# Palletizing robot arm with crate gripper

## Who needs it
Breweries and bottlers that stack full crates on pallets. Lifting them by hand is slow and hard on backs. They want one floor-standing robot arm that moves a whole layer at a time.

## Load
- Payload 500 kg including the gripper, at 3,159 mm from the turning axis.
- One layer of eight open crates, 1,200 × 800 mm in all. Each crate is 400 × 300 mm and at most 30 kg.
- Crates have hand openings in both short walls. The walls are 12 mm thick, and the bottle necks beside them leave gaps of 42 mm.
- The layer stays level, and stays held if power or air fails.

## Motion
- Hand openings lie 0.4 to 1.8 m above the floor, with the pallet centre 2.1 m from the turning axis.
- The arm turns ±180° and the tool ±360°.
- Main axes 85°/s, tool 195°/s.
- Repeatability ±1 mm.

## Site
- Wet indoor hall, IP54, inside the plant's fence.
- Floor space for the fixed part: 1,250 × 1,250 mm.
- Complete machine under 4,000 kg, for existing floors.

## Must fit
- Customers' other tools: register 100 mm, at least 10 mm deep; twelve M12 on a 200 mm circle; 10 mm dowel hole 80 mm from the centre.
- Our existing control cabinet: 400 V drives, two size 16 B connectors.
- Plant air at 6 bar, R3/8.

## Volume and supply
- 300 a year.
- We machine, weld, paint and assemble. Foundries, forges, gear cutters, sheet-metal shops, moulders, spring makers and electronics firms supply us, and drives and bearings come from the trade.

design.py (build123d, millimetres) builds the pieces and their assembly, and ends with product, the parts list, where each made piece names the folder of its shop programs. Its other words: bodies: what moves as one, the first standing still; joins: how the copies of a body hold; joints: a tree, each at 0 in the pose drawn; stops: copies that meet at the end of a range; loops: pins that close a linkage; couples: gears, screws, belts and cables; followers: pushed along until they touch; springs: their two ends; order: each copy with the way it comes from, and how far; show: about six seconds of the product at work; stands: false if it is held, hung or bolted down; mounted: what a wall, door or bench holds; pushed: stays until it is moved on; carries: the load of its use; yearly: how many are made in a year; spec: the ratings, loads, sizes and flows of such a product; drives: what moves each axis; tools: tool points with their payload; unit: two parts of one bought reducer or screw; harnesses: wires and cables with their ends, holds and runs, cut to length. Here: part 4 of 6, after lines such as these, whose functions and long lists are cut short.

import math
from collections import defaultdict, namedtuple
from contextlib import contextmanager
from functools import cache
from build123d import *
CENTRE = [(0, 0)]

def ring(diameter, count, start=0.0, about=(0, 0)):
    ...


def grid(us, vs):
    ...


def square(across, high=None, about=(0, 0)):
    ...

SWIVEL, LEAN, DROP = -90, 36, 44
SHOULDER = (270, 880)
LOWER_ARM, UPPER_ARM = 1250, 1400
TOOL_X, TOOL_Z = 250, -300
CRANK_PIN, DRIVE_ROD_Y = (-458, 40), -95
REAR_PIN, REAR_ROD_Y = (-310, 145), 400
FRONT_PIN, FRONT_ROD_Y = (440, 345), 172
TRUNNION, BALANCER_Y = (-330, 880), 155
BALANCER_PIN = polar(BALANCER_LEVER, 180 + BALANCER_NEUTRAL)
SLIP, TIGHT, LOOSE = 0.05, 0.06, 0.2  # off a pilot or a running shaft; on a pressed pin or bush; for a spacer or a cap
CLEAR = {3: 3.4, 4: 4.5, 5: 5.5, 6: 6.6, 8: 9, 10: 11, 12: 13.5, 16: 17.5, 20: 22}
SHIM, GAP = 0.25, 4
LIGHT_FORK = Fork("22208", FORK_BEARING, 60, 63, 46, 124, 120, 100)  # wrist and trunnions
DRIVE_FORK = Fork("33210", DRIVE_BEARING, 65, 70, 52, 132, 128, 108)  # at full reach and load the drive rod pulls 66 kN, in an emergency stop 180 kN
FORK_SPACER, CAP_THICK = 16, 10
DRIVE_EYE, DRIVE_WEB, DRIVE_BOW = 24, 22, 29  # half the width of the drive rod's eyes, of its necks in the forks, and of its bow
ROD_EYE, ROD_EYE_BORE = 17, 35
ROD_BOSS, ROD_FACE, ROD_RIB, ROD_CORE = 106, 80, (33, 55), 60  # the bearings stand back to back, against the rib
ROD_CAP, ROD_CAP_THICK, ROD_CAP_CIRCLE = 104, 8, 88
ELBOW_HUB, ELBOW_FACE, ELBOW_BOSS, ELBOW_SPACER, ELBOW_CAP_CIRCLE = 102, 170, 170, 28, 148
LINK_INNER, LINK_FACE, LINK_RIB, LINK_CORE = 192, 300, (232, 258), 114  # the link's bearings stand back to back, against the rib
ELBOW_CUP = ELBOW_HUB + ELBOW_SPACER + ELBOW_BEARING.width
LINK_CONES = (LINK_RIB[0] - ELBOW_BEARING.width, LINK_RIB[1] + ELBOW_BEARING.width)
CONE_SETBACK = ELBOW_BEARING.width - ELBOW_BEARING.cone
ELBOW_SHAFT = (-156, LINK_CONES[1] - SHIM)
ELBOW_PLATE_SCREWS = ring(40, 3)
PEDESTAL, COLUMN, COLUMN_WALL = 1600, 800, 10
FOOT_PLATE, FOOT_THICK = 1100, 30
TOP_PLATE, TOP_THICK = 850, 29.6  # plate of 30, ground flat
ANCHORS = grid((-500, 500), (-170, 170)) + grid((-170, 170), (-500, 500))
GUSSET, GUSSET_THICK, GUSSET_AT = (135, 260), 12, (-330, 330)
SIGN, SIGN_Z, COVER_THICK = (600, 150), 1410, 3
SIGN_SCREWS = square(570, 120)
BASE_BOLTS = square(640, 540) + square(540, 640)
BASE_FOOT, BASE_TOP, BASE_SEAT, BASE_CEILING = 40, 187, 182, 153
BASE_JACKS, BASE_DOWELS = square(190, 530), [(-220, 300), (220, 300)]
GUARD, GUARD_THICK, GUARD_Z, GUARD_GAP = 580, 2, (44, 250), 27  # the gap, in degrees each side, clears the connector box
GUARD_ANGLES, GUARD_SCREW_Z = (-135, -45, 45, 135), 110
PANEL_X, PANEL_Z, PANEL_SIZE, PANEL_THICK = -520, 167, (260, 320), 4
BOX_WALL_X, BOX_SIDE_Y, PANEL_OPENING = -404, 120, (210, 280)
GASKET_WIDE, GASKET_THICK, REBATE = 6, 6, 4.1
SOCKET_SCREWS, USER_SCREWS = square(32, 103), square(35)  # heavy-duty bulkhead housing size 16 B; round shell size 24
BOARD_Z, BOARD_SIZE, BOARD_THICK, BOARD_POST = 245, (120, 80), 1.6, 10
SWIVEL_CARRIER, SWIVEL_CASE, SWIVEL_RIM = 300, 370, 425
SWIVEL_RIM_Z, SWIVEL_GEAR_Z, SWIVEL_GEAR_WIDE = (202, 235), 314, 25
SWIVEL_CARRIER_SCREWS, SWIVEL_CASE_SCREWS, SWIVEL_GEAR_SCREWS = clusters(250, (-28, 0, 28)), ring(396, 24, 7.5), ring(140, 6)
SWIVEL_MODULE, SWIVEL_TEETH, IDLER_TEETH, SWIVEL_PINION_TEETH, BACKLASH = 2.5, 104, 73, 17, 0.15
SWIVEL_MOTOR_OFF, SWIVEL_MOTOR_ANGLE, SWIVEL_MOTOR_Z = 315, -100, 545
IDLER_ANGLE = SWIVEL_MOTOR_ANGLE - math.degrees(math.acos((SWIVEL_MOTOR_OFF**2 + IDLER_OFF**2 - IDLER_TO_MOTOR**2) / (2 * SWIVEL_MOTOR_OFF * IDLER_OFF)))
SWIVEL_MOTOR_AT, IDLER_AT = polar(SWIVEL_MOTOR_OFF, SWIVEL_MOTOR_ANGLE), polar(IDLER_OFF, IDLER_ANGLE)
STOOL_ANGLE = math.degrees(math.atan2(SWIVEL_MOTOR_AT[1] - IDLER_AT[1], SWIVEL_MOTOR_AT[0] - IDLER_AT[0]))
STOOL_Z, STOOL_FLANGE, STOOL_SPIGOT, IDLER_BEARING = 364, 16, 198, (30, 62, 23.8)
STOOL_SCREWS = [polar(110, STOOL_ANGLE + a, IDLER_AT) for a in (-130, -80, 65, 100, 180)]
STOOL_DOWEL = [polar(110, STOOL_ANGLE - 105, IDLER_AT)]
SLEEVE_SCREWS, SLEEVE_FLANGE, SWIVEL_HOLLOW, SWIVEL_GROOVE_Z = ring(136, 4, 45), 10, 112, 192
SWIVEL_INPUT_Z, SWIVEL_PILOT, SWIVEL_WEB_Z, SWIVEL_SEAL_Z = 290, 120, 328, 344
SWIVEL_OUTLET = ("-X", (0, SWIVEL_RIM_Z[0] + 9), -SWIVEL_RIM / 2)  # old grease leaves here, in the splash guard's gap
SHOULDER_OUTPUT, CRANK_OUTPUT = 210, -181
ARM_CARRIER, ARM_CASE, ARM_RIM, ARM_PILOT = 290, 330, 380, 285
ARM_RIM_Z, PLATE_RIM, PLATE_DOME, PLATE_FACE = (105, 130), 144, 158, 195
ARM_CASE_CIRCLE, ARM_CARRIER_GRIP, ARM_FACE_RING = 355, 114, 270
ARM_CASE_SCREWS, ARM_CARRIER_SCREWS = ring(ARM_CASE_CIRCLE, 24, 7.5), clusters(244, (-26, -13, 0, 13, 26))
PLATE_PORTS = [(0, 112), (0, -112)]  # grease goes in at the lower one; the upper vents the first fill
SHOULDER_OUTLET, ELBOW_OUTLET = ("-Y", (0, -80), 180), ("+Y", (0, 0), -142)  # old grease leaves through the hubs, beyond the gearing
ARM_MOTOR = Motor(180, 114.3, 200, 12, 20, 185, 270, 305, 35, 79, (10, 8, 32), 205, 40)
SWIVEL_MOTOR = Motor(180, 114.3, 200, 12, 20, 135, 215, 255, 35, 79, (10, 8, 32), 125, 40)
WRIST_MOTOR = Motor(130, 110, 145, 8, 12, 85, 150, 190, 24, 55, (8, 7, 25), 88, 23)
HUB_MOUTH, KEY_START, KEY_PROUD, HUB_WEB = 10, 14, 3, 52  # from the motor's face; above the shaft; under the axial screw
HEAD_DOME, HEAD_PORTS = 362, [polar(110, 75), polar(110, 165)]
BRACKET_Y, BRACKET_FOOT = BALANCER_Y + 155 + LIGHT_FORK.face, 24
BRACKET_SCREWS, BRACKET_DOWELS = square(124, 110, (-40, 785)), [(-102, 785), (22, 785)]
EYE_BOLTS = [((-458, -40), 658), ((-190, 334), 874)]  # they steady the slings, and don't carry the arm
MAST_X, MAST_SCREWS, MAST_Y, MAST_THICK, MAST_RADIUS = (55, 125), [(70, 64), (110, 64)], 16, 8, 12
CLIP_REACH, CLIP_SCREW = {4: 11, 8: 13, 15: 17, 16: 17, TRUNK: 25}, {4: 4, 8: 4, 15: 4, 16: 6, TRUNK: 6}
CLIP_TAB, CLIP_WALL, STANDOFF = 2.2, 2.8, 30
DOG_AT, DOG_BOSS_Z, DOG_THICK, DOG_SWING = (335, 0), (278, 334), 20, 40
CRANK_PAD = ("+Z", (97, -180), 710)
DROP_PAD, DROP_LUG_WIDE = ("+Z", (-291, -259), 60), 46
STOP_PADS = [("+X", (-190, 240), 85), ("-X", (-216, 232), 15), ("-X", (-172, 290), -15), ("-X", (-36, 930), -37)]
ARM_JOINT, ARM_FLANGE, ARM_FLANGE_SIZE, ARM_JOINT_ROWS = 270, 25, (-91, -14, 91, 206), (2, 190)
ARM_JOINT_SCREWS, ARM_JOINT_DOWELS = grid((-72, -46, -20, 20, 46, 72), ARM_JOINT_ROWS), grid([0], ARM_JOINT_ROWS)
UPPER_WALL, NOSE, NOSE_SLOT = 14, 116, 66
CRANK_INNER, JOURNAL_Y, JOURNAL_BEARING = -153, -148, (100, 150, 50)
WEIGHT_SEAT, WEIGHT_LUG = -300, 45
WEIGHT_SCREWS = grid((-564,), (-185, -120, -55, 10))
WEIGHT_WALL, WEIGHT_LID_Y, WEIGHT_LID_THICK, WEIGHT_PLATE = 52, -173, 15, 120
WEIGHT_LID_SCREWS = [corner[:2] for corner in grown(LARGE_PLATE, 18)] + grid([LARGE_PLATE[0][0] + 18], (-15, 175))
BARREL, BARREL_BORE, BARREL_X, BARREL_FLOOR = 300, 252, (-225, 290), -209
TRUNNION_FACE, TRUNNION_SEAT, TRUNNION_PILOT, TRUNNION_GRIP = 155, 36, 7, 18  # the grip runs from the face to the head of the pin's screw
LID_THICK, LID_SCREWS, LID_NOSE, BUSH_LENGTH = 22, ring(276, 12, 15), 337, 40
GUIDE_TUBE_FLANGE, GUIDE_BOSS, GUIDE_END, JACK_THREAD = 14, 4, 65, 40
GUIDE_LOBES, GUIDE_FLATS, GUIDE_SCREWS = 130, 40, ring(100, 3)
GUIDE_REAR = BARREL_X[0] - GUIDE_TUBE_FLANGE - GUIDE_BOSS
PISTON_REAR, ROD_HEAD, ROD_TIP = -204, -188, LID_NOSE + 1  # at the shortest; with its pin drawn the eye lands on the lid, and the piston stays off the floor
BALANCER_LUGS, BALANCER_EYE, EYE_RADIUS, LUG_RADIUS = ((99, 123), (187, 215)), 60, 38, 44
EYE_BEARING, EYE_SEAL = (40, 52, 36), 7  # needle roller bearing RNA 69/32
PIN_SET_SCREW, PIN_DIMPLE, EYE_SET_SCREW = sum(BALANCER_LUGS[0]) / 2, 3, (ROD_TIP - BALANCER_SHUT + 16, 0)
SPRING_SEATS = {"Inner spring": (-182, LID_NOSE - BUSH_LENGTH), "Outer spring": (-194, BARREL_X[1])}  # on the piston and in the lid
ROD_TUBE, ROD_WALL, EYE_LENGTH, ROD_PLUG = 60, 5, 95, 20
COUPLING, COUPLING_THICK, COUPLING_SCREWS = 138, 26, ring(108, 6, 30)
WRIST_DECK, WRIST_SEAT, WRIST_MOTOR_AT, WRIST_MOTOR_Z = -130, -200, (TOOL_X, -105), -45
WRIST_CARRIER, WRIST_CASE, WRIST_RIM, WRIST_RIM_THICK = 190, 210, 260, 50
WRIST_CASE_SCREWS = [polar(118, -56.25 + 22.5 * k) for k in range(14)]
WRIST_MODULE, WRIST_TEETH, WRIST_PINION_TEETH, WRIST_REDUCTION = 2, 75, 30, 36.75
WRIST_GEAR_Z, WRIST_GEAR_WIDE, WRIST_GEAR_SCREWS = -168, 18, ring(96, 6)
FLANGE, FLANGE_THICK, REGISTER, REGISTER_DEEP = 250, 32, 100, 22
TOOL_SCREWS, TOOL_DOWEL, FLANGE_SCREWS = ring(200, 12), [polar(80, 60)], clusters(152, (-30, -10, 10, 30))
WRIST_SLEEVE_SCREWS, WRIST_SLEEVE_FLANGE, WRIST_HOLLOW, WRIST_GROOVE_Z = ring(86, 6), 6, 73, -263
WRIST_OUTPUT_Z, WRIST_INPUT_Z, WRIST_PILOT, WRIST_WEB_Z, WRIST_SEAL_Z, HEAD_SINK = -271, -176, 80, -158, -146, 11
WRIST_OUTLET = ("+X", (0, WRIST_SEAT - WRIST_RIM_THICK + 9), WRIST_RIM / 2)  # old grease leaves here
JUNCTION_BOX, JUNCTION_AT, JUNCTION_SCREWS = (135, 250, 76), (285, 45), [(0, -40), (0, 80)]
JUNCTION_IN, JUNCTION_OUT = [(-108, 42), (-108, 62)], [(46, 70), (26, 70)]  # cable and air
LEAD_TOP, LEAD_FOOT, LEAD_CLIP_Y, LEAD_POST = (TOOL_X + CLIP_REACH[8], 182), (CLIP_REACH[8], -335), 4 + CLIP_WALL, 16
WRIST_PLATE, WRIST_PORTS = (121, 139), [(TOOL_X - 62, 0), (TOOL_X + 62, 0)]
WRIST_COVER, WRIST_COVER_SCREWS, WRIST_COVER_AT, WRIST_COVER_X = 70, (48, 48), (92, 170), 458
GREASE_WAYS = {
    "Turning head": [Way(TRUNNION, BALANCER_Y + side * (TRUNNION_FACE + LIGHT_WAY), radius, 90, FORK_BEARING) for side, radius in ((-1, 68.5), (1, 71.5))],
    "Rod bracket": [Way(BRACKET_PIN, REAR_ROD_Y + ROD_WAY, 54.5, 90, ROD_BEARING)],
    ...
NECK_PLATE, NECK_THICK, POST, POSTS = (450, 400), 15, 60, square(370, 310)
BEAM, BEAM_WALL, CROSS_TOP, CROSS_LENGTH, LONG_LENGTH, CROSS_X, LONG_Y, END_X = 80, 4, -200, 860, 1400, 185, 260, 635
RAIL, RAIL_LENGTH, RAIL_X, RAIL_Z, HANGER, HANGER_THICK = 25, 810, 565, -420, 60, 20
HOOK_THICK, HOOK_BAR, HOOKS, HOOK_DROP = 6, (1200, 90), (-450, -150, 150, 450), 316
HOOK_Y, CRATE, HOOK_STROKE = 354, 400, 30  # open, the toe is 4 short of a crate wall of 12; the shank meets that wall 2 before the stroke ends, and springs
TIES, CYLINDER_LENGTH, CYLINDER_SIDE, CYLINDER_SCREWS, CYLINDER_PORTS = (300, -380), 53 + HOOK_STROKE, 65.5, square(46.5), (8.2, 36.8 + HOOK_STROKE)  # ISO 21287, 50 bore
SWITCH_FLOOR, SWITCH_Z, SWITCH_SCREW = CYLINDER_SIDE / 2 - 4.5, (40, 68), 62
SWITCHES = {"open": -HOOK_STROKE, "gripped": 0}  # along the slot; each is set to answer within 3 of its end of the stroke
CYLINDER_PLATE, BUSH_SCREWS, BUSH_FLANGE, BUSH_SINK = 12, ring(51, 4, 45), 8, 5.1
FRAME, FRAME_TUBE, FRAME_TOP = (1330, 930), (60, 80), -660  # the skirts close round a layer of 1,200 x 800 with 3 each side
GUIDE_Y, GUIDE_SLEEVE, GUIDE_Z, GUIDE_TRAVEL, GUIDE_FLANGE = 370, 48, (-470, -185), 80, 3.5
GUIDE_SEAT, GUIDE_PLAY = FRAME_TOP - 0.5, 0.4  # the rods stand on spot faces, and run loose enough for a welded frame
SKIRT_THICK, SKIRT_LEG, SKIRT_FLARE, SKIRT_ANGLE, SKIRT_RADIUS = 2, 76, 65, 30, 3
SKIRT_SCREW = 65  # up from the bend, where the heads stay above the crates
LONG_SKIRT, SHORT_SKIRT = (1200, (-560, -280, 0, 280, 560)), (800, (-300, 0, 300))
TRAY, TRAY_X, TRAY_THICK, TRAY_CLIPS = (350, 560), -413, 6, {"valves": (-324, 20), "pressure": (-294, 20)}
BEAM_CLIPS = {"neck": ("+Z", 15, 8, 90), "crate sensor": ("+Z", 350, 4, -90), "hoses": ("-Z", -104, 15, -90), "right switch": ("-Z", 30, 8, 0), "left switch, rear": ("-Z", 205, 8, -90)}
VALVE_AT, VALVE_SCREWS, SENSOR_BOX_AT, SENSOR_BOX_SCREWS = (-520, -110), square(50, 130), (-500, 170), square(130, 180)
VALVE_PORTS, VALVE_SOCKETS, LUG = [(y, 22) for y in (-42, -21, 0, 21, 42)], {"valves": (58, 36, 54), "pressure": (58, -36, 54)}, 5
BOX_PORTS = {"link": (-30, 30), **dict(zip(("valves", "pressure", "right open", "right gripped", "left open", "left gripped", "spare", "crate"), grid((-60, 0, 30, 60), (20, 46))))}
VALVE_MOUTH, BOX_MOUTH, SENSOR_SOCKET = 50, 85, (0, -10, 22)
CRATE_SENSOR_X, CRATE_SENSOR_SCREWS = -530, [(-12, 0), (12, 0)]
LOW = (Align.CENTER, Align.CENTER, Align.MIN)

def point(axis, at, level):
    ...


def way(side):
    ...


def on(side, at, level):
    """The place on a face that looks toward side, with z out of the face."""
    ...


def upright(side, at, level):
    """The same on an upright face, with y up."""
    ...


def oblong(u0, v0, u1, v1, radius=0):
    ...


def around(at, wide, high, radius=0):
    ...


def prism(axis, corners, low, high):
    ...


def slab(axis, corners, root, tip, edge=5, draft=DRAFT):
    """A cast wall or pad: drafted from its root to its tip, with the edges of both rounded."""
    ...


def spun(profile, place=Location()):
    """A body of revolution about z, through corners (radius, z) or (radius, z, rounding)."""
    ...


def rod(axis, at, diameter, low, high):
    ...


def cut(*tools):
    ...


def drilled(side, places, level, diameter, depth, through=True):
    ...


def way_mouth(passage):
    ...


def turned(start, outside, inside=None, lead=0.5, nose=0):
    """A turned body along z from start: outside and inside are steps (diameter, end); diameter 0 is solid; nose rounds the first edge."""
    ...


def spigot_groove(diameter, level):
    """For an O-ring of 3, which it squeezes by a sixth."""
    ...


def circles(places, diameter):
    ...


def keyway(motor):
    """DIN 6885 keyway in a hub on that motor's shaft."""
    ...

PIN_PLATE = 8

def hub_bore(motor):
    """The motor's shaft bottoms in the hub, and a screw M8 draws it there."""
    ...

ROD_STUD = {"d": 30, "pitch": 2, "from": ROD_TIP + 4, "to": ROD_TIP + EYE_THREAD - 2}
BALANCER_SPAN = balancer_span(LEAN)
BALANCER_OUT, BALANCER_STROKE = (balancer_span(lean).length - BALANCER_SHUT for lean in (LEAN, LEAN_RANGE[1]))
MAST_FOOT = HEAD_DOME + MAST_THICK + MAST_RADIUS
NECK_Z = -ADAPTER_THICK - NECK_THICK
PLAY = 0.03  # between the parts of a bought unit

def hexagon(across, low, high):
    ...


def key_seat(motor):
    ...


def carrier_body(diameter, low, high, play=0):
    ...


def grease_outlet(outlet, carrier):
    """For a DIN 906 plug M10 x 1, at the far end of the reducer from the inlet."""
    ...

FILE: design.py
def make_arm_reducer_case():
    low, high = ARM_RIM_Z
    with BuildPart() as case:
        turned(18, [(ARM_CASE - SLIP, low), (ARM_RIM, high), (ARM_PILOT - SLIP, high + 12)], [(272, high + 12)], lead=1)
        cut(carrier_body(ARM_CARRIER, 0, ARM_CARRIER_GRIP, PLAY), spigot_groove(ARM_PILOT, high + 6))
        drilled("+Z", ARM_CASE_SCREWS, high, CLEAR[12], high - low)
    return case.part


def make_arm_reducer_carrier():
    with BuildPart() as carrier:
        add(carrier_body(ARM_CARRIER, 0, ARM_CARRIER_GRIP))
        cut(rod("Z", (0, 0), 31, 50, ARM_CARRIER_GRIP), rod("Z", (0, 0), 53, 100, ARM_CARRIER_GRIP))
        cut(rod("Z", (0, 0), 200, 0, 3), *[rod("Z", at, 16, 0, ARM_CARRIER_GRIP) for at in ring(170, 3, 60)])  # grease passes along the three crankshafts to the output face
        cut(spun(oblong(ARM_FACE_RING / 2 - 0.5, 0, ARM_FACE_RING / 2 + 3.5, 2.4)))  # an O-ring round the screws seals the output face
        drilled("+Z", ARM_CARRIER_SCREWS, ARM_CARRIER_GRIP, CLEAR[16], ARM_CARRIER_GRIP)
    return carrier.part


def make_arm_input_gear():
    with BuildPart() as gear:
        turned(-ARM_MOTOR.shaft_length - HUB_WEB, [(30, -90), (50, -HUB_MOUTH)], hub_bore(ARM_MOTOR)[1:])
        keyway(ARM_MOTOR)
    return gear.part


SWIVEL_CARRIER_Z, SWIVEL_RING = (BASE_SEAT, 283), (160, 245, SWIVEL_INPUT_Z)
WRIST_CARRIER_Z, WRIST_RING = (WRIST_OUTPUT_Z, -182), (112, -212, WRIST_INPUT_Z)


def make_swivel_reducer_case():
    low, high = SWIVEL_RIM_Z
    with BuildPart() as case:
        turned(BASE_TOP + 5, [(360, low), (SWIVEL_RIM, high), (SWIVEL_CASE - SLIP, SWIVEL_CARRIER_Z[1])], lead=1)
        cut(carrier_body(SWIVEL_CARRIER, *SWIVEL_CARRIER_Z, PLAY), spigot_groove(SWIVEL_CASE, high + 10))
        grease_outlet(SWIVEL_OUTLET, SWIVEL_CARRIER)
        drilled("+Z", SWIVEL_CASE_SCREWS, high, CLEAR[12], high - low)
    return case.part


def make_wrist_reducer_case():
    low = WRIST_SEAT - WRIST_RIM_THICK
    with BuildPart() as case:
        turned(low - 14, [(WRIST_CASE, low), (WRIST_RIM, WRIST_SEAT), (WRIST_CASE - SLIP, WRIST_CARRIER_Z[1])], lead=1)
        cut(carrier_body(WRIST_CARRIER, *WRIST_CARRIER_Z, PLAY), spigot_groove(WRIST_CASE, WRIST_SEAT + 10))
        grease_outlet(WRIST_OUTLET, WRIST_CARRIER)
        drilled("-Z", WRIST_CASE_SCREWS, low, CLEAR[10], WRIST_RIM_THICK)
        drilled("-Z", WRIST_CASE_SCREWS, low, 17.5, HEAD_SINK)
    return case.part


def make_hollow_carrier(diameter, levels, bore, centre_ring, screws, size):
    with BuildPart() as carrier:
        add(carrier_body(diameter, *levels))
        cut(rod("Z", (0, 0), bore, *levels), carrier_body(*centre_ring, PLAY))
        cut(spun([(0, 0), (bore / 2 + 1.5, 0), (bore / 2, 4), (0, 4)], Pos(0, 0, levels[0])))  # lead-in of 20 degrees for the sleeve's O-ring
        drilled("-Z", screws, levels[0], size, 2 * size)
    return carrier.part


def make_input_ring(centre_ring, pilot, screws, size):
    _, low, high = centre_ring
    with BuildPart() as hub:
        add(carrier_body(*centre_ring))
        turned(high - 1, [(pilot - SLIP, high + 4)])
        cut(rod("Z", (0, 0), pilot - 10, low, high + 4))
        drilled("+Z", screws, high, size, 2.5 * size)
    return hub.part


# Sockets, boxes and air

def make_heavy_socket():
    with BuildPart() as socket:
        with BuildSketch():
            RectangleRounded(45, 113, 4)
            circles(SOCKET_SCREWS, CLEAR[4])
        extrude(amount=4)
        add(prism("Z", around((0, 0), 43, 93, 5), 4, 28))
        cut(prism("Z", around((0, 0), 36, 84, 3), 14, 28))
        add(prism("Z", around((0, 0), 34, 82, 3), -16, 0))
        add([rod("X", (y, 17), 8, -27, 27) for y in (-30, 30)])  # pins for the hood's levers
    return socket.part


def make_user_socket():
    with BuildPart() as socket:
        with BuildSketch():
            RectangleRounded(45, 45, 4)
            circles(USER_SCREWS, CLEAR[4])
        extrude(amount=4)
        turned(-18, [(35, 10), (40, 24)], lead=1)
    return socket.part


def make_air_union():
    with BuildPart() as union:
        add(hexagon(24, 0, 14))
        turned(-26, [(13, -10), (20, 0)])
        cut(rod("Z", (0, 0), 16.66, 2, 14), rod("Z", (0, 0), 6, -26, 2))
    return union.part


def make_junction_box():
    """Stands on z = 0 with y up; the tool's sockets are in its lid."""
    wide, high, deep = JUNCTION_BOX
    with BuildPart() as box:
        add(slab("Z", around((0, 0), wide, high, 16), 0, deep - 14, 2))
        add(slab("Z", around((0, 0), wide, high, 16), deep - 16, deep, 5))
        add([rod("X", at, 12, -wide / 2 - 10, 0) for at in JUNCTION_IN])
        add([rod("Z", at, 12, deep - 2, deep + 10) for at in JUNCTION_OUT])
        for at in square(wide - 28, high - 28):  # the lid's screws
            cut(spun(oblong(3.5, deep - 3, 5, deep), Pos(*at)), hexagon(3, deep - 2, deep).moved(Pos(*at)))
        drilled("-Z", JUNCTION_SCREWS, 0, 6, 14)
    return box.part


def switch_section(play=0):
    """The T-slot's section, and that of the switch in it."""
    half = [(3.2 + play, SWITCH_FLOOR + 0.1 - play), (3.2 + play, SWITCH_FLOOR + 3), (2.5 + play, SWITCH_FLOOR + 3), (2.5 + play, SWITCH_FLOOR + 10)]
    return half + [(-x, y) for x, y in half[::-1]]


def make_cylinder_body():
    length = CYLINDER_LENGTH - 8
    with BuildPart() as body:
        with BuildSketch():
            RectangleRounded(CYLINDER_SIDE, CYLINDER_SIDE, 6.5)
        extrude(amount=length)
        cut(prism("Z", switch_section(0.1), 0, length))
        cut(rod("Z", (0, 0), 50, 16, 28 + HOOK_STROKE), rod("Z", (0, 0), 16 + 2 * PLAY, 16, length))
        drilled("-Z", CYLINDER_SCREWS, 0, 8, 16)
        drilled("-Y", grid([0], CYLINDER_PORTS), -CYLINDER_SIDE / 2, 9.73, 12)  # G1/8
        cut(rod("Z", (0, -22), 4, *CYLINDER_PORTS))
    return body.part


def make_cylinder_rod():
    with BuildPart() as piston:
        turned(16, [(50 - 2 * PLAY, 28), (16, CYLINDER_LENGTH)], [(0, CYLINDER_LENGTH - 16), (10, CYLINDER_LENGTH)])
    return piston.part


def make_cylinder_switch():
    with BuildPart() as switch:
        add(prism("Z", switch_section(), *SWITCH_Z))
        drilled("+Y", [(0, SWITCH_SCREW)], SWITCH_FLOOR + 10, 3, 10)
    return switch.part


def make_push_fitting():
    with BuildPart() as fitting:
        turned(-6, [(9.73, 0), (11.8, 16.5), (10, 19)])
        add(hexagon(13, 0, 5))
        cut(rod("Z", (0, 0), 4.5, -6, 2), rod("Z", (0, 0), 6.2, 2, 19))
    return fitting.part


def make_ball_bush():
    with BuildPart() as bush:
        turned(BUSH_FLANGE - 59, [(40, 0), (62, BUSH_FLANGE)], [(RAIL, BUSH_FLANGE)])
        drilled("+Z", BUSH_SCREWS, BUSH_FLANGE, CLEAR[5], BUSH_FLANGE)
        drilled("+Z", BUSH_SCREWS, BUSH_FLANGE, 9, BUSH_SINK)
    return bush.part


def make_guide_bush():
    with BuildPart() as bush:
        turned(GUIDE_FLANGE - 25, [(32 + TIGHT, 0), (39, GUIDE_FLANGE)], [(25, GUIDE_FLANGE)])
    return bush.part


def make_valve_block():
    with BuildPart() as valve:
        with BuildSketch():
            RectangleRounded(70, 145, 5)
            circles(VALVE_SCREWS, CLEAR[5])
        extrude(amount=LUG)
        Box(70, 112, 38, align=LOW)
        add([slab("Z", around((0, y), 96, 30, 4), 36, 70, 2, 0) for y in (-36, 0, 36)])  # two valves and a pressure switch
        add([rod("X", at, 12, 35, VALVE_MOUTH) for at in VALVE_PORTS])
        add([rod("X", at, 12, 46, mouth) for mouth, *at in VALVE_SOCKETS.values()])
    return valve.part


def make_sensor_box():
    with BuildPart() as box:
        with BuildSketch():
            RectangleRounded(150, 196, 6)
            circles(SENSOR_BOX_SCREWS, CLEAR[5])
        extrude(amount=LUG)
        add(slab("Z", around((0, 0), 146, 160, 10), 2, 64, 2, 0))
        add(slab("Z", around((0, 0), 150, 164, 12), 62, 80, 4))
        add([rod("X", at, 12, 70, BOX_MOUTH) for at in BOX_PORTS.values()])
        add(rod("X", BOX_PORTS["spare"], 15, BOX_MOUTH - 8, BOX_MOUTH + 2))  # blanking cap
    return box.part


def make_crate_sensor():
    """Hangs on its screws with y up, and looks in under the skirt."""
    with BuildPart() as sensor:
        with BuildSketch():
            with Locations((0, -55)):
                RectangleRounded(50, 150, 6)
            circles(CRATE_SENSOR_SCREWS, CLEAR[4])
        extrude(amount=LUG)
        add(slab("Z", oblong(-24, -129, 24, -20, 6), 2, 34, 2))
        add([rod("Z", (0, -115), 18, -2, 0), rod("Y", SENSOR_SOCKET[::2], 12, -22, SENSOR_SOCKET[1])])
    return sensor.part


# ---------------------------------------------------------------- Layout: every copy, in the order of assembly

FLIP, UP = Rot(180, 0, 0), Vector(0, 0, 1)
HEAD = Pos(0, 0, PEDESTAL) * Rot(0, 0, 180)
BASE = HEAD * Rot(0, 0, -SWIVEL)
PIVOT = HEAD * Pos(point("Y", SHOULDER, 0))
LOWER, CRANK = PIVOT * Rot(0, LEAN, 0), PIVOT * Rot(0, DROP, 0)
LINK = LOWER * Pos(0, 0, LOWER_ARM) * Rot(0, -LEAN, 0)
UPPER = LINK * Rot(0, DROP, 0)
WRIST = UPPER * Pos(UPPER_ARM, 0, 0) * Rot(0, -DROP, 0)
SPINDLE = WRIST * Pos(TOOL_X, 0, 0)
TOOL = SPINDLE * Pos(0, 0, TOOL_Z)
DRIVE_ROD = CRANK * Pos(point("Y", CRANK_PIN, DRIVE_ROD_Y)) * Rot(0, LEAN - DROP, 0)
REAR_ROD = PIVOT * Pos(point("Y", REAR_PIN, REAR_ROD_Y)) * Rot(0, LEAN, 0)
FRONT_ROD = LINK * Pos(point("Y", FRONT_PIN, FRONT_ROD_Y)) * Rot(0, 90 + DROP, 0)
BALANCER = HEAD * Pos(point("Y", TRUNNION, BALANCER_Y)) * Rot(0, -math.degrees(math.atan2(BALANCER_SPAN.Z, BALANCER_SPAN.X)), 0)
BARREL_AXIS, PISTON_AXIS = BALANCER * on("+X", (0, 0), 0), BALANCER * on("+X", (0, 0), BALANCER_OUT)
PANEL = BASE * upright("-X", (0, PANEL_Z), PANEL_X - PANEL_THICK)
BOARD = BASE * upright("-X", (0, BOARD_Z), BOX_WALL_X - BOARD_POST)
JUNCTION = WRIST * upright("-Y", JUNCTION_AT, WRIST_PLATE[0])
TRAY_TOP = TOOL * Pos(0, 0, CROSS_TOP - BEAM + TRAY_THICK)
CRATE_SENSOR = TOOL * upright("+Y", (CRATE_SENSOR_X, FRAME_TOP - FRAME_TUBE[1] / 2), FRAME[1] / 2)
MOTORS = {"swivel": HEAD * Pos(*SWIVEL_MOTOR_AT, SWIVEL_MOTOR_Z) * Rot(0, 0, SWIVEL_MOTOR_ANGLE),
          "shoulder": PIVOT * upright("+Y", (0, 0), SHOULDER_OUTPUT + PLATE_FACE) * Rot(0, 0, -90),
          "elbow": PIVOT * upright("-Y", (0, 0), CRANK_OUTPUT - PLATE_FACE) * Rot(0, 0, -90),
          "wrist": WRIST * Pos(*WRIST_MOTOR_AT, WRIST_MOTOR_Z) * Rot(0, 0, 180)}
HOOK_PAIRS = {"left hooks": TOOL, "right hooks": TOOL * Rot(0, 0, 180)}
CYLINDERS = [frame * upright("+Y", (CROSS_X, RAIL_Z), HOOK_Y - CYLINDER_LENGTH) * Rot(0, 0, 90) for frame in HOOK_PAIRS.values()]
GUIDES = [TOOL * Pos(*at) for at in square(2 * END_X, 2 * GUIDE_Y)]

PLACES, BODIES, JOINS, ORDER, HOLDS = defaultdict(list), defaultdict(list), [], [], {}
BENCH = [ORDER]


def xyz(vector):
    return [round(value, 5) + 0.0 for value in Vector(vector)]


def spot(frame, *local):
    return xyz((frame * Pos(*local)).position)


def heading(frame, *local):
    return (frame * Pos(*(local or UP))).position - frame.position


def raised(frame, level):
    return frame * Pos(0, 0, level)


def fit(name, body, *places):
    """Adds copies of a piece to a body, and gives their names."""
    names = [f"{name}-{len(PLACES[name]) + k + 1}" for k in range(len(places))]
    PLACES[name] += places
    BODIES[body] += names
    return names


def join(kind, copies, *others):
    JOINS.extend([copy, other, kind] for copy in copies for other in others)


def step(copies, *moves):
    """One step of the order; the moves lead from the place outward."""
    route = {"path": [xyz(move) for move in moves]} if len(moves) > 1 else {"from": xyz(moves[0].normalized()), "travel": round(moves[0].length)}
    BENCH[-1].append({"put": copies, **(route if BENCH[-1] else {})})


def put(name, body, place, move=100, press=None, weld=()):
    """Fits one copy, which comes in along its own z if the move is a number."""
    copies = fit(name, body, place)
    step(copies, move if isinstance(move, Vector) else heading(place) * move)
    join("press", copies, *filter(None, [press]))
    join("weld", copies, *weld)
    return copies[0]


def several(name, body, frame, places, level=0, move=60, press=None):
    copies = fit(name, body, *[frame * Pos(*at, level) for at in places])
    step(copies, heading(frame) * move)
    join("press", copies, *filter(None, [press]))
    return copies


def screws(size, length, body, frame, places, level=0):
    return several(f"Screw M{size}x{length}", body, frame, places, level, length + 2)


def screws_below(size, length, body, frame, places, level):
    return screws(size, length, body, raised(frame, level) * FLIP, [(x, -y) for x, y in places])


@contextmanager
def group(name, *moves):
    """What is built aside, and then put in as one."""
    BENCH.append([])
    yield
    steps = BENCH.pop()
    BENCH[-1].append({"group": name, "steps": steps})
    step(["@" + name], *moves)


def plugged(name, body, place, move=100):
    """A casting, and the plugs of its grease ways."""
    casting = put(name, body, place, move)
    for passage in GREASE_WAYS[name]:
        put("Grease plug", body, place * way_mouth(passage), 15)
    return casting


def bearing(name, place, move, housing, shaft):
    """Both rings; housing and shaft are (body, the copy that the ring is pressed to, or None where it slides)."""
    rings = [fit(f"Bearing {name} {which} ring", body, place)[0] for which, (body, _) in (("outer", housing), ("inner", shaft))]
    step(rings, heading(place) * move)
    for copy, (_, seat) in zip(rings, (housing, shaft)):
        join("press", [copy], *filter(None, [seat]))


def closed(frame, body, name, face, thick, circle, screw, plug=True):
    """Cap, screws and grease plug over a roller bearing."""
    cap = put(name, body, raised(frame, face), 30)
    screws(*screw, body, frame, ring(circle, 4, 45), face + thick)
    if plug:
        put("Grease plug", body, raised(frame, face + thick), 15)
    return cap


def fork_side(fork, frame, cheek, pin):
    body, outer, cup = cheek[0], fork.bearing.outer, raised(frame, FORK_SPACER + fork.bearing.width)
    put(f"Seal {fork.collar}x{outer}", body, raised(frame, GAP + 1), 60, press=cheek[1])
    bearing(fork.size, cup * FLIP, -50, (body, None), pin)
    put(f"Shim {fork.shim}x{outer}", body, cup, 30)  # picked to preload a taper pair, or to take up the end play of a spherical one
    closed(frame, body, "Drive rod cap" if fork is DRIVE_FORK else "Fork cap", fork.face, CAP_THICK, fork.circle, (8, 25))


def both_sides(frame, half):
    return [frame * on(side, (0, 0), half * way(side).Y) for side in ("+Y", "-Y")]


def drive_rod_pivot(frame, cheeks):
    left, right = (frame * on(side, CRANK_PIN, DRIVE_ROD_Y + DRIVE_EYE * way(side).Y) for side in ("+Y", "-Y"))
    pin = put("Drive rod pin", "drive rod", left, 155, press="Drive rod-1")
    put("Fork spacer", "drive rod", right, 60)
    for face in (left, right):
        fork_side(DRIVE_FORK, face, cheeks, ("drive rod", pin))


def rod_bearings(frame, housing, body, pin):
    bearing("32008", raised(frame, ROD_RIB[0]) * FLIP, 35, housing, (body, pin))
    put("Seal 50x68", housing[0], raised(frame, GAP + 1), -20, press=housing[1])
    put("Rod spacer", body, frame, -20)
    bearing("32008", raised(frame, ROD_RIB[1]), 35, housing, (body, pin))


def rod_pivot(frame, housing, body):
    put("Rod pin", body, frame, 125)
    put("Pin plate", body, raised(frame, -2 * ROD_EYE) * FLIP, 15)
    screws_below(12, 30, body, frame, CENTRE, -2 * ROD_EYE - PIN_PLATE)
    closed(frame, housing[0], "Rod cap", ROD_FACE, ROD_CAP_THICK, ROD_CAP_CIRCLE, (6, 20))


def meshed(first, teeth, toward, other):
    """Where the first tooth of a gear stands that meshes with another, which sees it at the angle toward."""
    return toward + 180 + 180 / other - (first - toward) * teeth / other


def servo(axis, name, motor, body, gear, phase=0, travel=160):
    frame, rotor = MOTORS[axis], f"{axis} rotor"
    shaft = frame * Rot(0, 0, phase)
    with group(f"{axis} motor", heading(frame) * travel):
        step([*(fit(f"{name} motor {part}", body, frame)[0] for part in ("stator", "brake", "encoder")), *fit(f"{name} motor rotor", rotor, shaft)], UP)
        put("Key {}x{}x{}".format(*motor.key), rotor, shaft * key_seat(motor), 20)
        put(gear, rotor, shaft, -90)
        screws_below(8, 70, rotor, shaft, CENTRE, -motor.shaft_length - HUB_WEB)
    screws(motor.screw, 40 if motor.screw == 12 else 30, body, frame, ring(motor.circle, 4, 45), motor.flange)


def clip(name, bundle, body, place, *moves):
    copy = fit(f"P-clip {bundle}", body, place)[0]
    step([copy], *moves or [heading(place) * 20])
    HOLDS[name] = {"by": copy, "at": spot(place, -CLIP_REACH[bundle], 0, bundle / 2 + CLIP_WALL), "along": xyz(heading(place, 0, 1, 0))}
    return screws(CLIP_SCREW[bundle], 2 * CLIP_SCREW[bundle], body, place, CENTRE, CLIP_TAB)[0]


def posted_clip(name, bundle, body, foot, wall, length, *moves):
    """A clip on a standoff is closed on the harness outside the link, drawn in with it, and held by a screw from outside."""
    with group(f"{name} clip", *moves):
        put("Standoff", body, foot)
        clip(name, bundle, body, raised(foot, STANDOFF))
    HOLDS[name]["after"] = screws_below(6, length, body, foot, CENTRE, -wall)[0]


def covered(name, body, frame, size):
    put(name, body, frame, 30)
    several("Button screw M6x12", body, frame, square(*size), COVER_THICK, 15)


def gasketed(name, gasket, face):
    """A cover on that face, with its foam gasket stuck to it."""
    plate = put(name, "base", face)
    join("glue", [put(gasket, "base", raised(face, -GASKET_THICK), -20)], plate)


def lay_pedestal():
    foot = put("Foot plate", "base", Location())
    sides, walls = [Rot(0, 0, 90 * k) for k in range(4)], []
    for side, name in zip(sides, ("Column front", *3 * ["Column wall"])):  # MAG fillet welds
        walls.append(put(name, "base", side * upright("-Y", (0, FOOT_THICK), COLUMN_WALL - COLUMN / 2), 200, weld=[foot, *walls[-1:]]))
    join("weld", walls[:1], walls[-1])
    for side, wall in zip(sides, walls):
        for x in GUSSET_AT:
            put("Gusset", "base", side * upright("-X", (-COLUMN / 2, FOOT_THICK), x + GUSSET_THICK / 2), heading(side, 0, -200, 0), weld=[foot, wall])
    top = put("Top plate", "base", raised(BASE, -TOP_THICK), weld=walls)
    several("Anchor", "base", Location(), ANCHORS, FOOT_THICK)
    several("Dowel 20x60", "base", BASE, BASE_DOWELS, -25, press=top)
    sign = upright("-Y", (0, SIGN_Z), -COLUMN / 2)
    put("Sign plate", "base", sign, 30)
    several("Button screw M6x12", "base", sign, SIGN_SCREWS, COVER_THICK, 15)

def lay_swivel():
    centre = HEAD * Rot(0, 0, IDLER_ANGLE)
    with group("swivel", UP * 200):
        put("Base", "base", BASE)
        put("Splash guard", "base", BASE, 300)
        for angle in GUARD_ANGLES:
            put("Button screw M6x12", "base", BASE * Rot(0, 0, angle) * on("+X", (0, GUARD_SCREW_Z), GUARD / 2), 15)
        with group("turning head", UP * 200):
            head = plugged("Turning head", "head", HEAD)
            put("Seal 100x120", "head", raised(HEAD, SWIVEL_SEAL_Z + 12) * FLIP, 140, press=head)
            several("Dowel 8x28", "head", HEAD, STOOL_DOWEL, STOOL_Z - 12, 30, press=head)
            dog = HEAD * Pos(*DOG_AT, DOG_BOSS_Z[1])
            put("Swivel dog", "swivel dog", dog, heading(HEAD, 100, 0, 0))
            step(fit("Dog pin", "head", dog), UP * 75, heading(HEAD, 150, 0, 0))
            join("press", ["Dog pin-1"], head)
            put("Stop pad", "head", HEAD * on(*CRANK_PAD), 20)
            with group("swivel reducer", UP * -150):
                step(fit("Swivel reducer case", "head", HEAD) + fit("Swivel reducer carrier", "base", BASE) + fit("Swivel reducer input", "swivel gear", centre), UP)
                put("Grease plug", "head", HEAD * on(*SWIVEL_OUTLET), 15)
                put("O-ring 365x3", "head", raised(HEAD, SWIVEL_RIM_Z[1] + 10), 60)
                put("Swivel gear", "swivel gear", centre, 30)
                screws(8, 55, "swivel gear", centre, SWIVEL_GEAR_SCREWS, SWIVEL_WEB_Z)
            screws_below(12, 55, "head", HEAD, SWIVEL_CASE_SCREWS, SWIVEL_RIM_Z[0])
        screws_below(20, 60, "base", BASE, SWIVEL_CARRIER_SCREWS, BASE_CEILING)
        with group("swivel sleeve", UP * -380):
            put("Swivel sleeve", "base", BASE)
            put("O-ring 107x3", "base", raised(BASE, SWIVEL_GROOVE_Z), 200)
        screws_below(8, 25, "base", BASE, SLEEVE_SCREWS, BASE_CEILING - SLEEVE_FLANGE)
        put("Sleeve liner", "base", BASE, 260, press="Swivel sleeve-1")
    for at in BASE_BOLTS:
        for name, level in (("Washer M20", BASE_FOOT), ("Screw M20x70", BASE_FOOT + 3)):
            step(fit(name, "base", BASE * Pos(*at, level)), UP * 75, heading(BASE, *at, 0))
    phase = meshed(IDLER_ANGLE, SWIVEL_TEETH, IDLER_ANGLE, IDLER_TEETH)
    idler, neck = HEAD * Pos(*IDLER_AT, SWIVEL_GEAR_Z), HEAD * Pos(*SWIVEL_MOTOR_AT, STOOL_Z)
    with group("motor stool", UP * 100):  # on liquid flange sealant, which is no piece
        stool = put("Motor stool", "head", HEAD)
        put("Seal 50x72", "head", raised(neck, 20) * FLIP, 60, press=stool)
        bearing("61910", neck, -50, ("head", stool), ("swivel rotor", None))
        with group("idler", UP * -80):
            gear = put("Idler gear", "idler", idler * Rot(0, 0, phase))
            bearing("3206", idler, -40, ("idler", gear), ("head", None))
            put("Idler pin", "head", idler, -70)
        screws(10, 35, "head", HEAD, [IDLER_AT], STOOL_Z + STOOL_FLANGE)
    screws(10, 35, "head", HEAD, STOOL_SCREWS, STOOL_Z + STOOL_FLANGE)
    servo("swivel", "Swivel", SWIVEL_MOTOR, "head", "Swivel pinion", meshed(phase, IDLER_TEETH, STOOL_ANGLE, SWIVEL_PINION_TEETH) - SWIVEL_MOTOR_ANGLE, 250)
    several("Grease plug", "head", HEAD, HEAD_PORTS, HEAD_DOME, 15)
    put("Cable mast", "head", HEAD * upright("+Y", (0, MAST_FOOT), MAST_Y), UP * 100)
    screws(6, 16, "head", HEAD, MAST_SCREWS, HEAD_DOME + MAST_THICK)
    for at, level in EYE_BOLTS:
        put("Eye bolt", "head", HEAD * Pos(*at, level), 35)


def lay_shoulder():
    with group("lower arm and crank", heading(LOWER) * 600):  # slantwise, between the two shoulder stops
        plugged("Lower arm", "lower arm", LOWER)
        put("Grease plug", "lower arm", LOWER * on(*SHOULDER_OUTLET), 15)
        for side, at, level in STOP_PADS:
            put("Stop pad", "lower arm", LOWER * on(side, at, level), 20)
        with group("crank", heading(CRANK, 0, -60, 0)):
            crank = plugged("Crank", "crank", CRANK)
            put("Grease plug", "crank", CRANK * on(*ELBOW_OUTLET), 15)
            put("Stop pad", "crank", CRANK * on(*DROP_PAD), 20)
            bearing("24020", LOWER * on("+Y", (0, 0), JOURNAL_Y), 60, ("lower arm", None), ("crank", crank))
    for axis, side, output, link, body in (("shoulder", "+Y", SHOULDER_OUTPUT, LOWER, "lower arm"), ("elbow", "-Y", CRANK_OUTPUT, CRANK, "crank")):
        case, carrier = PIVOT * on(side, (0, 0), output), link * on(side, (0, 0), output)
        with group(f"{axis} reducer", heading(case) * 180):
            step(fit("Arm reducer case", "head", case) + fit("Arm reducer carrier", body, carrier), UP)
            put("O-ring 270x3", body, raised(carrier, 0.9), -20)
        screws(16, 140, body, carrier, ARM_CARRIER_SCREWS, ARM_CARRIER_GRIP)
        put("O-ring 280x3", "head", raised(case, ARM_RIM_Z[1] + 6), 40)
        with group(f"{axis} motor plate", heading(case) * 60):
            plate = put("Motor plate", "head", case)
            put("Seal 50x72", "head", raised(case, 164) * FLIP, -50, press=plate)
            several("Grease plug", "head", case, PLATE_PORTS, PLATE_DOME, 15)
        screws(12, 60, "head", case, ARM_CASE_SCREWS, PLATE_RIM)
        servo(axis, "Arm", ARM_MOTOR, "head", "Arm reducer input")


def lay_elbow():
    joint = UPPER * on("+X", (0, 0), ARM_JOINT)
    with group("upper arm", heading(LOWER) * 250):
        housing = plugged("Elbow housing", "upper arm", UPPER)
        for name, at in zip(("Dowel 10x24", "Diamond pin"), ARM_JOINT_DOWELS):
            put(name, "upper arm", joint * Pos(*at, -12), 30, press=housing)
        put("Upper arm", "upper arm", UPPER, heading(joint) * 60)
        several("Washer M12", "upper arm", joint, ARM_JOINT_SCREWS, ARM_FLANGE, 20)  # 300 HV; a preload of 55 kN presses the aluminium with 180 MPa
        screws(12, 45, "upper arm", joint, ARM_JOINT_SCREWS, ARM_FLANGE + 2.5)
    axis, left, right = UPPER * on("+Y", (0, 0), 0), *(raised(LOWER, LOWER_ARM) * on(side, (0, 0), 0) for side in ("+Y", "-Y"))
    shaft = ("upper arm", put("Elbow shaft", "upper arm", axis, -480, press=housing))
    put("Elbow spacer", "upper arm", raised(axis, ELBOW_HUB), 200)
    for face in (right, left):
        put("Seal 90x125", "lower arm", raised(face, ELBOW_HUB + GAP + 1), 200, press="Lower arm-1")
        bearing("30214", raised(face, ELBOW_CUP) * FLIP, -180, ("lower arm", None), shaft)
    put("Shim 100x125", "lower arm", raised(left, ELBOW_CUP), 150)
    cap = closed(left, "lower arm", "Elbow seal cap", ELBOW_FACE, CAP_THICK, ELBOW_CAP_CIRCLE, (8, 25), plug=False)
    put("Seal 80x100", "lower arm", raised(left, ELBOW_FACE + 9) * FLIP, -140, press=cap)
    put("Elbow sleeve", "upper arm", raised(axis, ELBOW_CUP - CONE_SETBACK), 150)
    link, hub = ("triangular link", "Triangular link-1"), LINK * on("+Y", (0, 0), 0)
    with group("triangular link", heading(axis) * 120):
        plugged("Triangular link", link[0], LINK)
        bearing("30214", raised(hub, LINK_RIB[0]) * FLIP, 60, link, shaft)
        put("Seal 90x125", link[0], raised(hub, LINK_INNER + 1), -40, press=link[1])
    bearing("30214", raised(hub, LINK_RIB[1]), 60, link, shaft)
    # The shaft's right end stays open for the anvil until the last ring is pressed on from the left
    put("Shim 100x125", "lower arm", raised(right, ELBOW_CUP), 150)  # picked to preload the pair
    closed(right, "lower arm", "Elbow cap", ELBOW_FACE, CAP_THICK, ELBOW_CAP_CIRCLE, (8, 25))
    put("Shim 56x68", "upper arm", raised(axis, ELBOW_SHAFT[1]), 30)  # picked to preload the pair
    put("Elbow end plate", "upper arm", raised(axis, LINK_CONES[1]), 30)
    screws(8, 25, "upper arm", axis, ELBOW_PLATE_SCREWS, LINK_CONES[1] + PIN_PLATE)
    closed(hub, link[0], "Elbow cap", LINK_FACE, CAP_THICK, ELBOW_CAP_CIRCLE, (8, 25))
    put("Drive rod", "drive rod", DRIVE_ROD, heading(CRANK, -300, 0, 0))
    drive_rod_pivot(CRANK, ("crank", "Crank-1"))
    drive_rod_pivot(UPPER, ("upper arm", housing))
    with group("counterweight", heading(CRANK, 0, -250, 0)):
        put("Counterweight", "crank", CRANK)
        inward = CRANK * on("-Y", (0, 0), WEIGHT_LID_Y)
        with group("weight plates", heading(inward) * -300):  # MAG fillet welds
            lid = put("Weight lid", "crank", raised(inward, -WEIGHT_LID_THICK))
            plate = put("Large weight plate", "crank", inward, weld=[lid])
            put("Small weight plate", "crank", raised(inward, WEIGHT_PLATE), weld=[plate])
        screws_below(10, 30, "crank", inward, WEIGHT_LID_SCREWS, -WEIGHT_LID_THICK)
    screws(20, 80, "crank", CRANK * upright("-Y", (0, 0), WEIGHT_SEAT - WEIGHT_LUG), WEIGHT_SCREWS)


def lay_wrist():
    centre = SPINDLE * Rot(0, 0, -90)
    with group("wrist", heading(UPPER, 200, 0, 0)):
        housing = plugged("Wrist housing", "wrist", WRIST)
        put("Seal 60x80", "wrist", raised(SPINDLE, WRIST_SEAL_Z + 8) * FLIP, 80, press=housing)
        with group("wrist reducer", UP * -80):
            step(fit("Wrist reducer case", "wrist", SPINDLE) + fit("Wrist reducer carrier", "tool", SPINDLE) + fit("Wrist reducer input", "wrist gear", centre), UP)
            put("Grease plug", "wrist", SPINDLE * on(*WRIST_OUTLET), 15)
            put("O-ring 205x3", "wrist", raised(SPINDLE, WRIST_SEAT + 10), 40)
            put("Wrist gear", "wrist gear", centre, 30)
            screws(6, 30, "wrist gear", centre, WRIST_GEAR_SCREWS, WRIST_WEB_Z)
        screws_below(10, 60, "wrist", SPINDLE, WRIST_CASE_SCREWS, WRIST_SEAT - WRIST_RIM_THICK + HEAD_SINK)
        flange = put("Tool flange", "tool", SPINDLE, -30)
        screws_below(10, 35, "tool", SPINDLE, FLANGE_SCREWS, TOOL_Z + HEAD_SINK)
        with group("wrist sleeve", UP * -200):
            put("Wrist sleeve", "tool", SPINDLE)
            put("O-ring 68x3", "tool", raised(SPINDLE, WRIST_GROOVE_Z), 160)
        screws_below(5, 12, "tool", SPINDLE, WRIST_SLEEVE_SCREWS, TOOL_Z + REGISTER_DEEP - WRIST_SLEEVE_FLANGE)
        put("Junction box", "wrist", JUNCTION, UP * 450)
        screws_below(6, 30, "wrist", JUNCTION, JUNCTION_SCREWS, WRIST_PLATE[0] - WRIST_PLATE[1])
        post = WRIST * on("+Y", LEAD_TOP, 0)
        put("Lead post", "wrist", post, -30)
        screws(8, 30, "wrist", post, CENTRE, WRIST_PLATE[1])
        clip("lead top", 8, "wrist", WRIST * upright("-Y", LEAD_TOP, LEAD_CLIP_Y))
        servo("wrist", "Wrist", WRIST_MOTOR, "wrist", "Wrist pinion", meshed(-90, WRIST_TEETH, -90, WRIST_PINION_TEETH) - 180, 140)
        several("Grease plug", "wrist", WRIST, WRIST_PORTS, WRIST_DECK, 15)
        covered("Wrist cover", "wrist", WRIST * upright("+X", WRIST_COVER_AT, WRIST_COVER_X), WRIST_COVER_SCREWS)
    for face in both_sides(WRIST, NOSE):
        fork_side(LIGHT_FORK, face, ("wrist", housing), ("upper arm", put("Wrist pin", "upper arm", face, 110, press="Upper arm-1")))
    several("Dowel 10x50", "tool", TOOL, TOOL_DOWEL, NECK_Z - 1, -20, press=flange)


def lay_rods():
    foot = HEAD * on("+Y", (0, 0), BRACKET_Y)
    several("Dowel 16x40", "head", foot, [(x, -z) for x, z in BRACKET_DOWELS], -20, 30, press="Turning head-1")
    bracket = plugged("Rod bracket", "head", HEAD, heading(foot) * 60)
    screws(16, 50, "head", foot, [(x, -z) for x, z in BRACKET_SCREWS], BRACKET_FOOT)
    link, middle = ("triangular link", "Triangular link-1"), raised(FRONT_ROD, UPPER_ARM / 2)
    pivots = [(PIVOT * on("+Y", REAR_PIN, REAR_ROD_Y + ROD_EYE), ("head", bracket), "rear rod"), (LINK * on("-Y", REAR_PIN, REAR_ROD_Y - ROD_EYE), link, "rear rod"),
              (LINK * on("+Y", FRONT_PIN, FRONT_ROD_Y + ROD_EYE), link, "front rod"), (WRIST * on("-Y", FRONT_PIN, FRONT_ROD_Y - ROD_EYE), ("wrist", "Wrist housing-1"), "front rod")]
    for k, pivot in enumerate(pivots, 1):
        rod_bearings(*pivot, f"Rod pin-{k}")
    with group("rear rod", heading(REAR_ROD, -200, 0, 0)):  # MAG butt welds
        tube = put("Rear rod tube", "rear rod", raised(REAR_ROD, EYE_LENGTH))
        for end in (REAR_ROD, raised(REAR_ROD, LOWER_ARM) * FLIP):
            put("Rod eye", "rear rod", end, -40, weld=[tube])
    for pivot in pivots[:2]:
        rod_pivot(*pivot)
    with group("front rod", heading(FRONT_ROD, -250, 0, 0)):
        for name, half in (("front rod, wrist half", middle), ("front rod, elbow half", middle * FLIP)):
            with group(name, heading(half) * 40):
                coupling = put("Rod coupling", "front rod", half)
                tube = put("Front rod tube", "front rod", raised(half, COUPLING_THICK), 40, weld=[coupling])
                put("Rod eye", "front rod", raised(half, UPPER_ARM / 2) * FLIP, -40, weld=[tube])
            if half is middle:
                put("Dowel 10x24", "front rod", raised(middle, -12), -30, press=coupling)
        screws(10, 50, "front rod", middle, COUPLING_SCREWS, COUPLING_THICK - 8)
        several("Nut M10", "front rod", middle * FLIP, COUPLING_SCREWS, COUPLING_THICK - 8, 20)
    for pivot in pivots[2:]:
        rod_pivot(*pivot)


def lay_balancer():
    eye = BALANCER * on("+Y", (BALANCER_SPAN.length, 0), 0)
    with group("balancer", heading(BALANCER, -130, 0, 0), heading(HEAD, -700, 0, 0)):  # comes with its rod jacked out to meet the pin
        housing = put("Balancer housing", "balancer", BALANCER)
        put("Guide tube", "balancer", BARREL_AXIS, -310)
        screws_below(10, 30, "balancer", BARREL_AXIS, GUIDE_SCREWS, BARREL_X[0] - GUIDE_TUBE_FLANGE)
        # The pack is closed in a press, and its eye keeps it shut: the lid's screws go in and come out free of the springs' force
        with group("spring pack", heading(BARREL_AXIS) * 480):
            pull = put("Balancer rod", "balancer rod", PISTON_AXIS)
            put("Bush 40x44", "balancer rod", raised(PISTON_AXIS, PISTON_REAR), -50, press=pull)
            put("Balancer piston", "balancer rod", PISTON_AXIS, 580)
            for name, (seat, _) in SPRING_SEATS.items():
                put(name, "balancer", raised(PISTON_AXIS, seat), 570)
            with group("balancer lid", heading(BARREL_AXIS) * 150):
                lid = put("Balancer lid", "balancer", BARREL_AXIS)
                put("Bush 60x65", "balancer", raised(BARREL_AXIS, LID_NOSE - BUSH_LENGTH), 50, press=lid)
            with group("balancer eye", heading(BARREL_AXIS) * 40):
                head = put("Balancer eye", "balancer rod", eye)
                put("Needle bearing", "balancer rod", raised(eye, -EYE_BEARING[2] / 2), 60, press=head)
                for side in (eye, eye * FLIP):  # lips outward: they keep dirt out, and let old grease pass
                    put("Seal 40x52", "balancer rod", raised(side, BALANCER_EYE / 2 - EYE_SEAL - 2), 20, press=head)
                put("Grease plug", "balancer rod", eye * on("-Y", (0, 0), -EYE_RADIUS), 15)
            put("Set screw M8x16", "balancer rod", eye * on("-Y", EYE_SET_SCREW, -ROD_STUD["d"] / 2 - 16), 30)
        screws(10, 40, "balancer", BARREL_AXIS, LID_SCREWS, BARREL_X[1] + LID_THICK)
    for face in both_sides(HEAD * Pos(point("Y", TRUNNION, BALANCER_Y)), TRUNNION_FACE):
        pin = put("Trunnion pin", "balancer", face, 110, press=housing)
        screws(16, 45, "balancer", face, CENTRE, TRUNNION_GRIP)
        fork_side(LIGHT_FORK, face, ("head", "Turning head-1"), ("balancer", pin))
    step(fit("Balancer pin", "lower arm", LOWER * on("+Y", BALANCER_PIN, 0)), heading(LOWER, 0, -125, 0))
    put("Set screw M8x16", "lower arm", LOWER * on("-X", (PIN_SET_SCREW, BALANCER_PIN[1]), BALANCER_PIN[0] + PIN_DIMPLE - 35.5), 30)
    put("Set screw M20x20", "balancer", raised(BARREL_AXIS, GUIDE_REAR) * FLIP, 30)  # plugs the thread, once the jack is out


def lay_gripper_frame():
    across, tier = Rot(0, 0, 90), CROSS_TOP - BEAM / 2
    longs = [put("Long beam", "tool", TOOL * Pos(0, LONG_Y, tier - BEAM))]
    crossing = [(name, TOOL * Pos(side * x, 0, tier) * across) for name, x in (("Cross beam", CROSS_X), ("End beam", END_X)) for side in (-1, 1)]
    beams = [put(name, "tool", place, weld=longs) for name, place in crossing]  # MAG fillet welds
    longs.append(put("Long beam", "tool", TOOL * Pos(0, -LONG_Y, tier - BEAM), -100, weld=beams))
    posts = [put("Post", "tool", TOOL * Pos(x, y, (NECK_Z + CROSS_TOP) / 2) * Rot(0, -math.copysign(90, x), 0), UP * 100, weld=[beams[x > 0]]) for x, y in POSTS]
    put("Neck plate", "tool", raised(TOOL, NECK_Z), weld=posts)
    put("Tray", "tool", raised(TRAY_TOP, -TRAY_THICK), 150, weld=longs)
    put("Lead bracket", "tool", TOOL * upright("-Y", (0, 0), LEAD_CLIP_Y + TRAY_THICK), UP * -150, weld=beams[:1])
    sleeves = [put("Guide sleeve", "tool", guide, -150, weld=[beams[2 + k // 2]]) for k, guide in enumerate(GUIDES)]
    for frame, beam in zip(HOOK_PAIRS.values(), longs):
        for x in (-RAIL_X, RAIL_X):
            put("Rail hanger", "tool", frame * upright("+Y", (x, RAIL_Z), LONG_Y - HANGER_THICK / 2), UP * -100, weld=[beam])
        put("Cylinder plate", "tool", frame * upright("-Y", (CROSS_X, RAIL_Z), HOOK_Y - CYLINDER_LENGTH), UP * -100, weld=[beam])
    for sleeve, guide in zip(sleeves, GUIDES):
        for end in (raised(guide, GUIDE_Z[0]) * FLIP, raised(guide, GUIDE_Z[1])):
            put("Guide bush", "tool", end, 40, press=sleeve)
    for name, length in (("Long beam", LONG_LENGTH), ("Cross beam", CROSS_LENGTH), ("End beam", CROSS_LENGTH)):
        for k, place in enumerate(PLACES[name]):
            for side in ("+X", "-X"):
                put("Tube plug", "tool", place * on(side, (0, 0), length / 2 * way(side).X), 30, press=f"{name}-{k + 1}")


def hook_bar(name, body, face, move):
    with group(name, move):
        put("Hook bar", body, face * Pos(0, -HOOK_DROP, -HOOK_THICK))
        for x in (-RAIL_X, RAIL_X):
            put("Ball bush", body, face * Pos(x, 0), 70)
            screws(5, 10, body, face * Pos(x, 0), BUSH_SCREWS, BUSH_FLANGE - BUSH_SINK)


def lay_hooks():
    ties = [(-x, 0) for x in TIES]
    inner, outer = ({body: frame * upright("+Y", (0, RAIL_Z), y + HOOK_THICK) for body, frame in HOOK_PAIRS.items()} for y in (HOOK_Y - CRATE, HOOK_Y))
    with group("inner hook bars", UP * -150):
        for body, face in inner.items():
            hook_bar(f"inner bar, {body}", body, face, UP * 400)
        for body, face in inner.items():
            several("Tie rod", body, face, ties, -HOOK_THICK, 150)
            screws_below(10, 20, body, face, ties, -HOOK_THICK)
    several("Rail", "tool", TOOL * upright("+Y", (0, RAIL_Z), 0), grid((-RAIL_X, RAIL_X), [0]), 0, RAIL_LENGTH)
    several("Set screw M8x16", "tool", raised(TOOL, RAIL_Z - RAIL / 2 - 16) * FLIP, square(2 * RAIL_X, 2 * LONG_Y), 0, 25)
    for (body, face), cylinder in zip(outer.items(), CYLINDERS):
        with group(f"cylinder, {body}", heading(cylinder) * 150):
            step(fit("Cylinder body", "tool", cylinder) + fit("Cylinder rod", body, cylinder), UP)
            for shift in SWITCHES.values():
                put("Cylinder switch", "tool", raised(cylinder, shift), 90)
                put("Set screw M3x8", "tool", cylinder * on("+Y", (0, SWITCH_SCREW + shift), SWITCH_FLOOR + 8), 15)
            for z in CYLINDER_PORTS:
                put("Push-in fitting", "tool", cylinder * on("-Y", (0, z), -CYLINDER_SIDE / 2), 15)
        screws_below(8, 25, "tool", cylinder, CYLINDER_SCREWS, -CYLINDER_PLATE)
        hook_bar(f"outer bar, {body}", body, face, heading(face) * 150)
        screws(10, 20, body, face, [*ties, (-CROSS_X, 0)])


def lay_centring_frame():
    wide, high = FRAME_TUBE
    with group("centring frame", UP * -550):
        bars = []
        sides = [(TOOL * Rot(0, 0, 90 * k), FRAME[1 - k % 2] / 2) for k in range(4)]
        for (side, out), name in zip(sides, 2 * ("Frame side", "Frame end")):  # MAG butt welds
            bars.append(put(name, "centring frame", side * Pos(0, out - wide / 2, FRAME_TOP - high / 2), weld=bars[-1:]))
        join("weld", bars[:1], bars[-1])
        for guide in GUIDES:
            put("Guide rod", "centring frame", guide, 30)
            put("Screw M12x30", "centring frame", raised(guide, FRAME_TOP - BEAM_WALL) * FLIP, 110)
            put("Guide spring", "centring frame", raised(guide, GUIDE_SEAT), 530)
        for (side, out), name, (_, bolts) in zip(sides, 2 * ("Long skirt", "Short skirt"), 2 * (LONG_SKIRT, SHORT_SKIRT)):
            sheet = side * upright("+Y", (0, FRAME_TOP - high), out - wide - SKIRT_THICK)
            put(name, "centring frame", sheet, UP * -100)
            several("Button screw M4x8", "centring frame", sheet * FLIP, grid(bolts, [-SKIRT_SCREW]), 0, 15)
        put("Crate sensor", "centring frame", CRATE_SENSOR, 30)
        screws(4, 10, "centring frame", CRATE_SENSOR, CRATE_SENSOR_SCREWS, LUG)
    for guide in GUIDES:
        put("Pin plate", "centring frame", raised(guide, GUIDE_Z[1] + GUIDE_FLANGE), 20)
        screws(12, 30, "centring frame", guide, CENTRE, GUIDE_Z[1] + GUIDE_FLANGE + PIN_PLATE)


def lay_gripper():
    with group("gripper", UP * -60):
        lay_gripper_frame()
        for name, x, (side, y, bundle, turn) in [*((name, -CROSS_X, seat) for name, seat in BEAM_CLIPS.items()), ("left switch", CROSS_X, BEAM_CLIPS["left switch, rear"])]:
            clip(name, bundle, "tool", TOOL * on(side, (x, y), CROSS_TOP - BEAM * (side == "-Z")) * Rot(0, 0, turn))
        for port, at in TRAY_CLIPS.items():
            clip(f"tray, {port}", 4, "tool", TRAY_TOP * Pos(*at))
        clip("lead foot", 8, "tool", TOOL * upright("-Y", LEAD_FOOT, LEAD_CLIP_Y))
        lay_hooks()
        lay_centring_frame()
        for name, at, bolts in (("Valve block", VALVE_AT, VALVE_SCREWS), ("Sensor box", SENSOR_BOX_AT, SENSOR_BOX_SCREWS)):
            put(name, "tool", TRAY_TOP * Pos(*at))
            screws(5, 10, "tool", TRAY_TOP * Pos(*at), bolts, LUG)
        put("Tool adapter", "tool", TOOL, 60)
    screws_below(12, 55, "tool", TOOL, TOOL_SCREWS, NECK_Z)
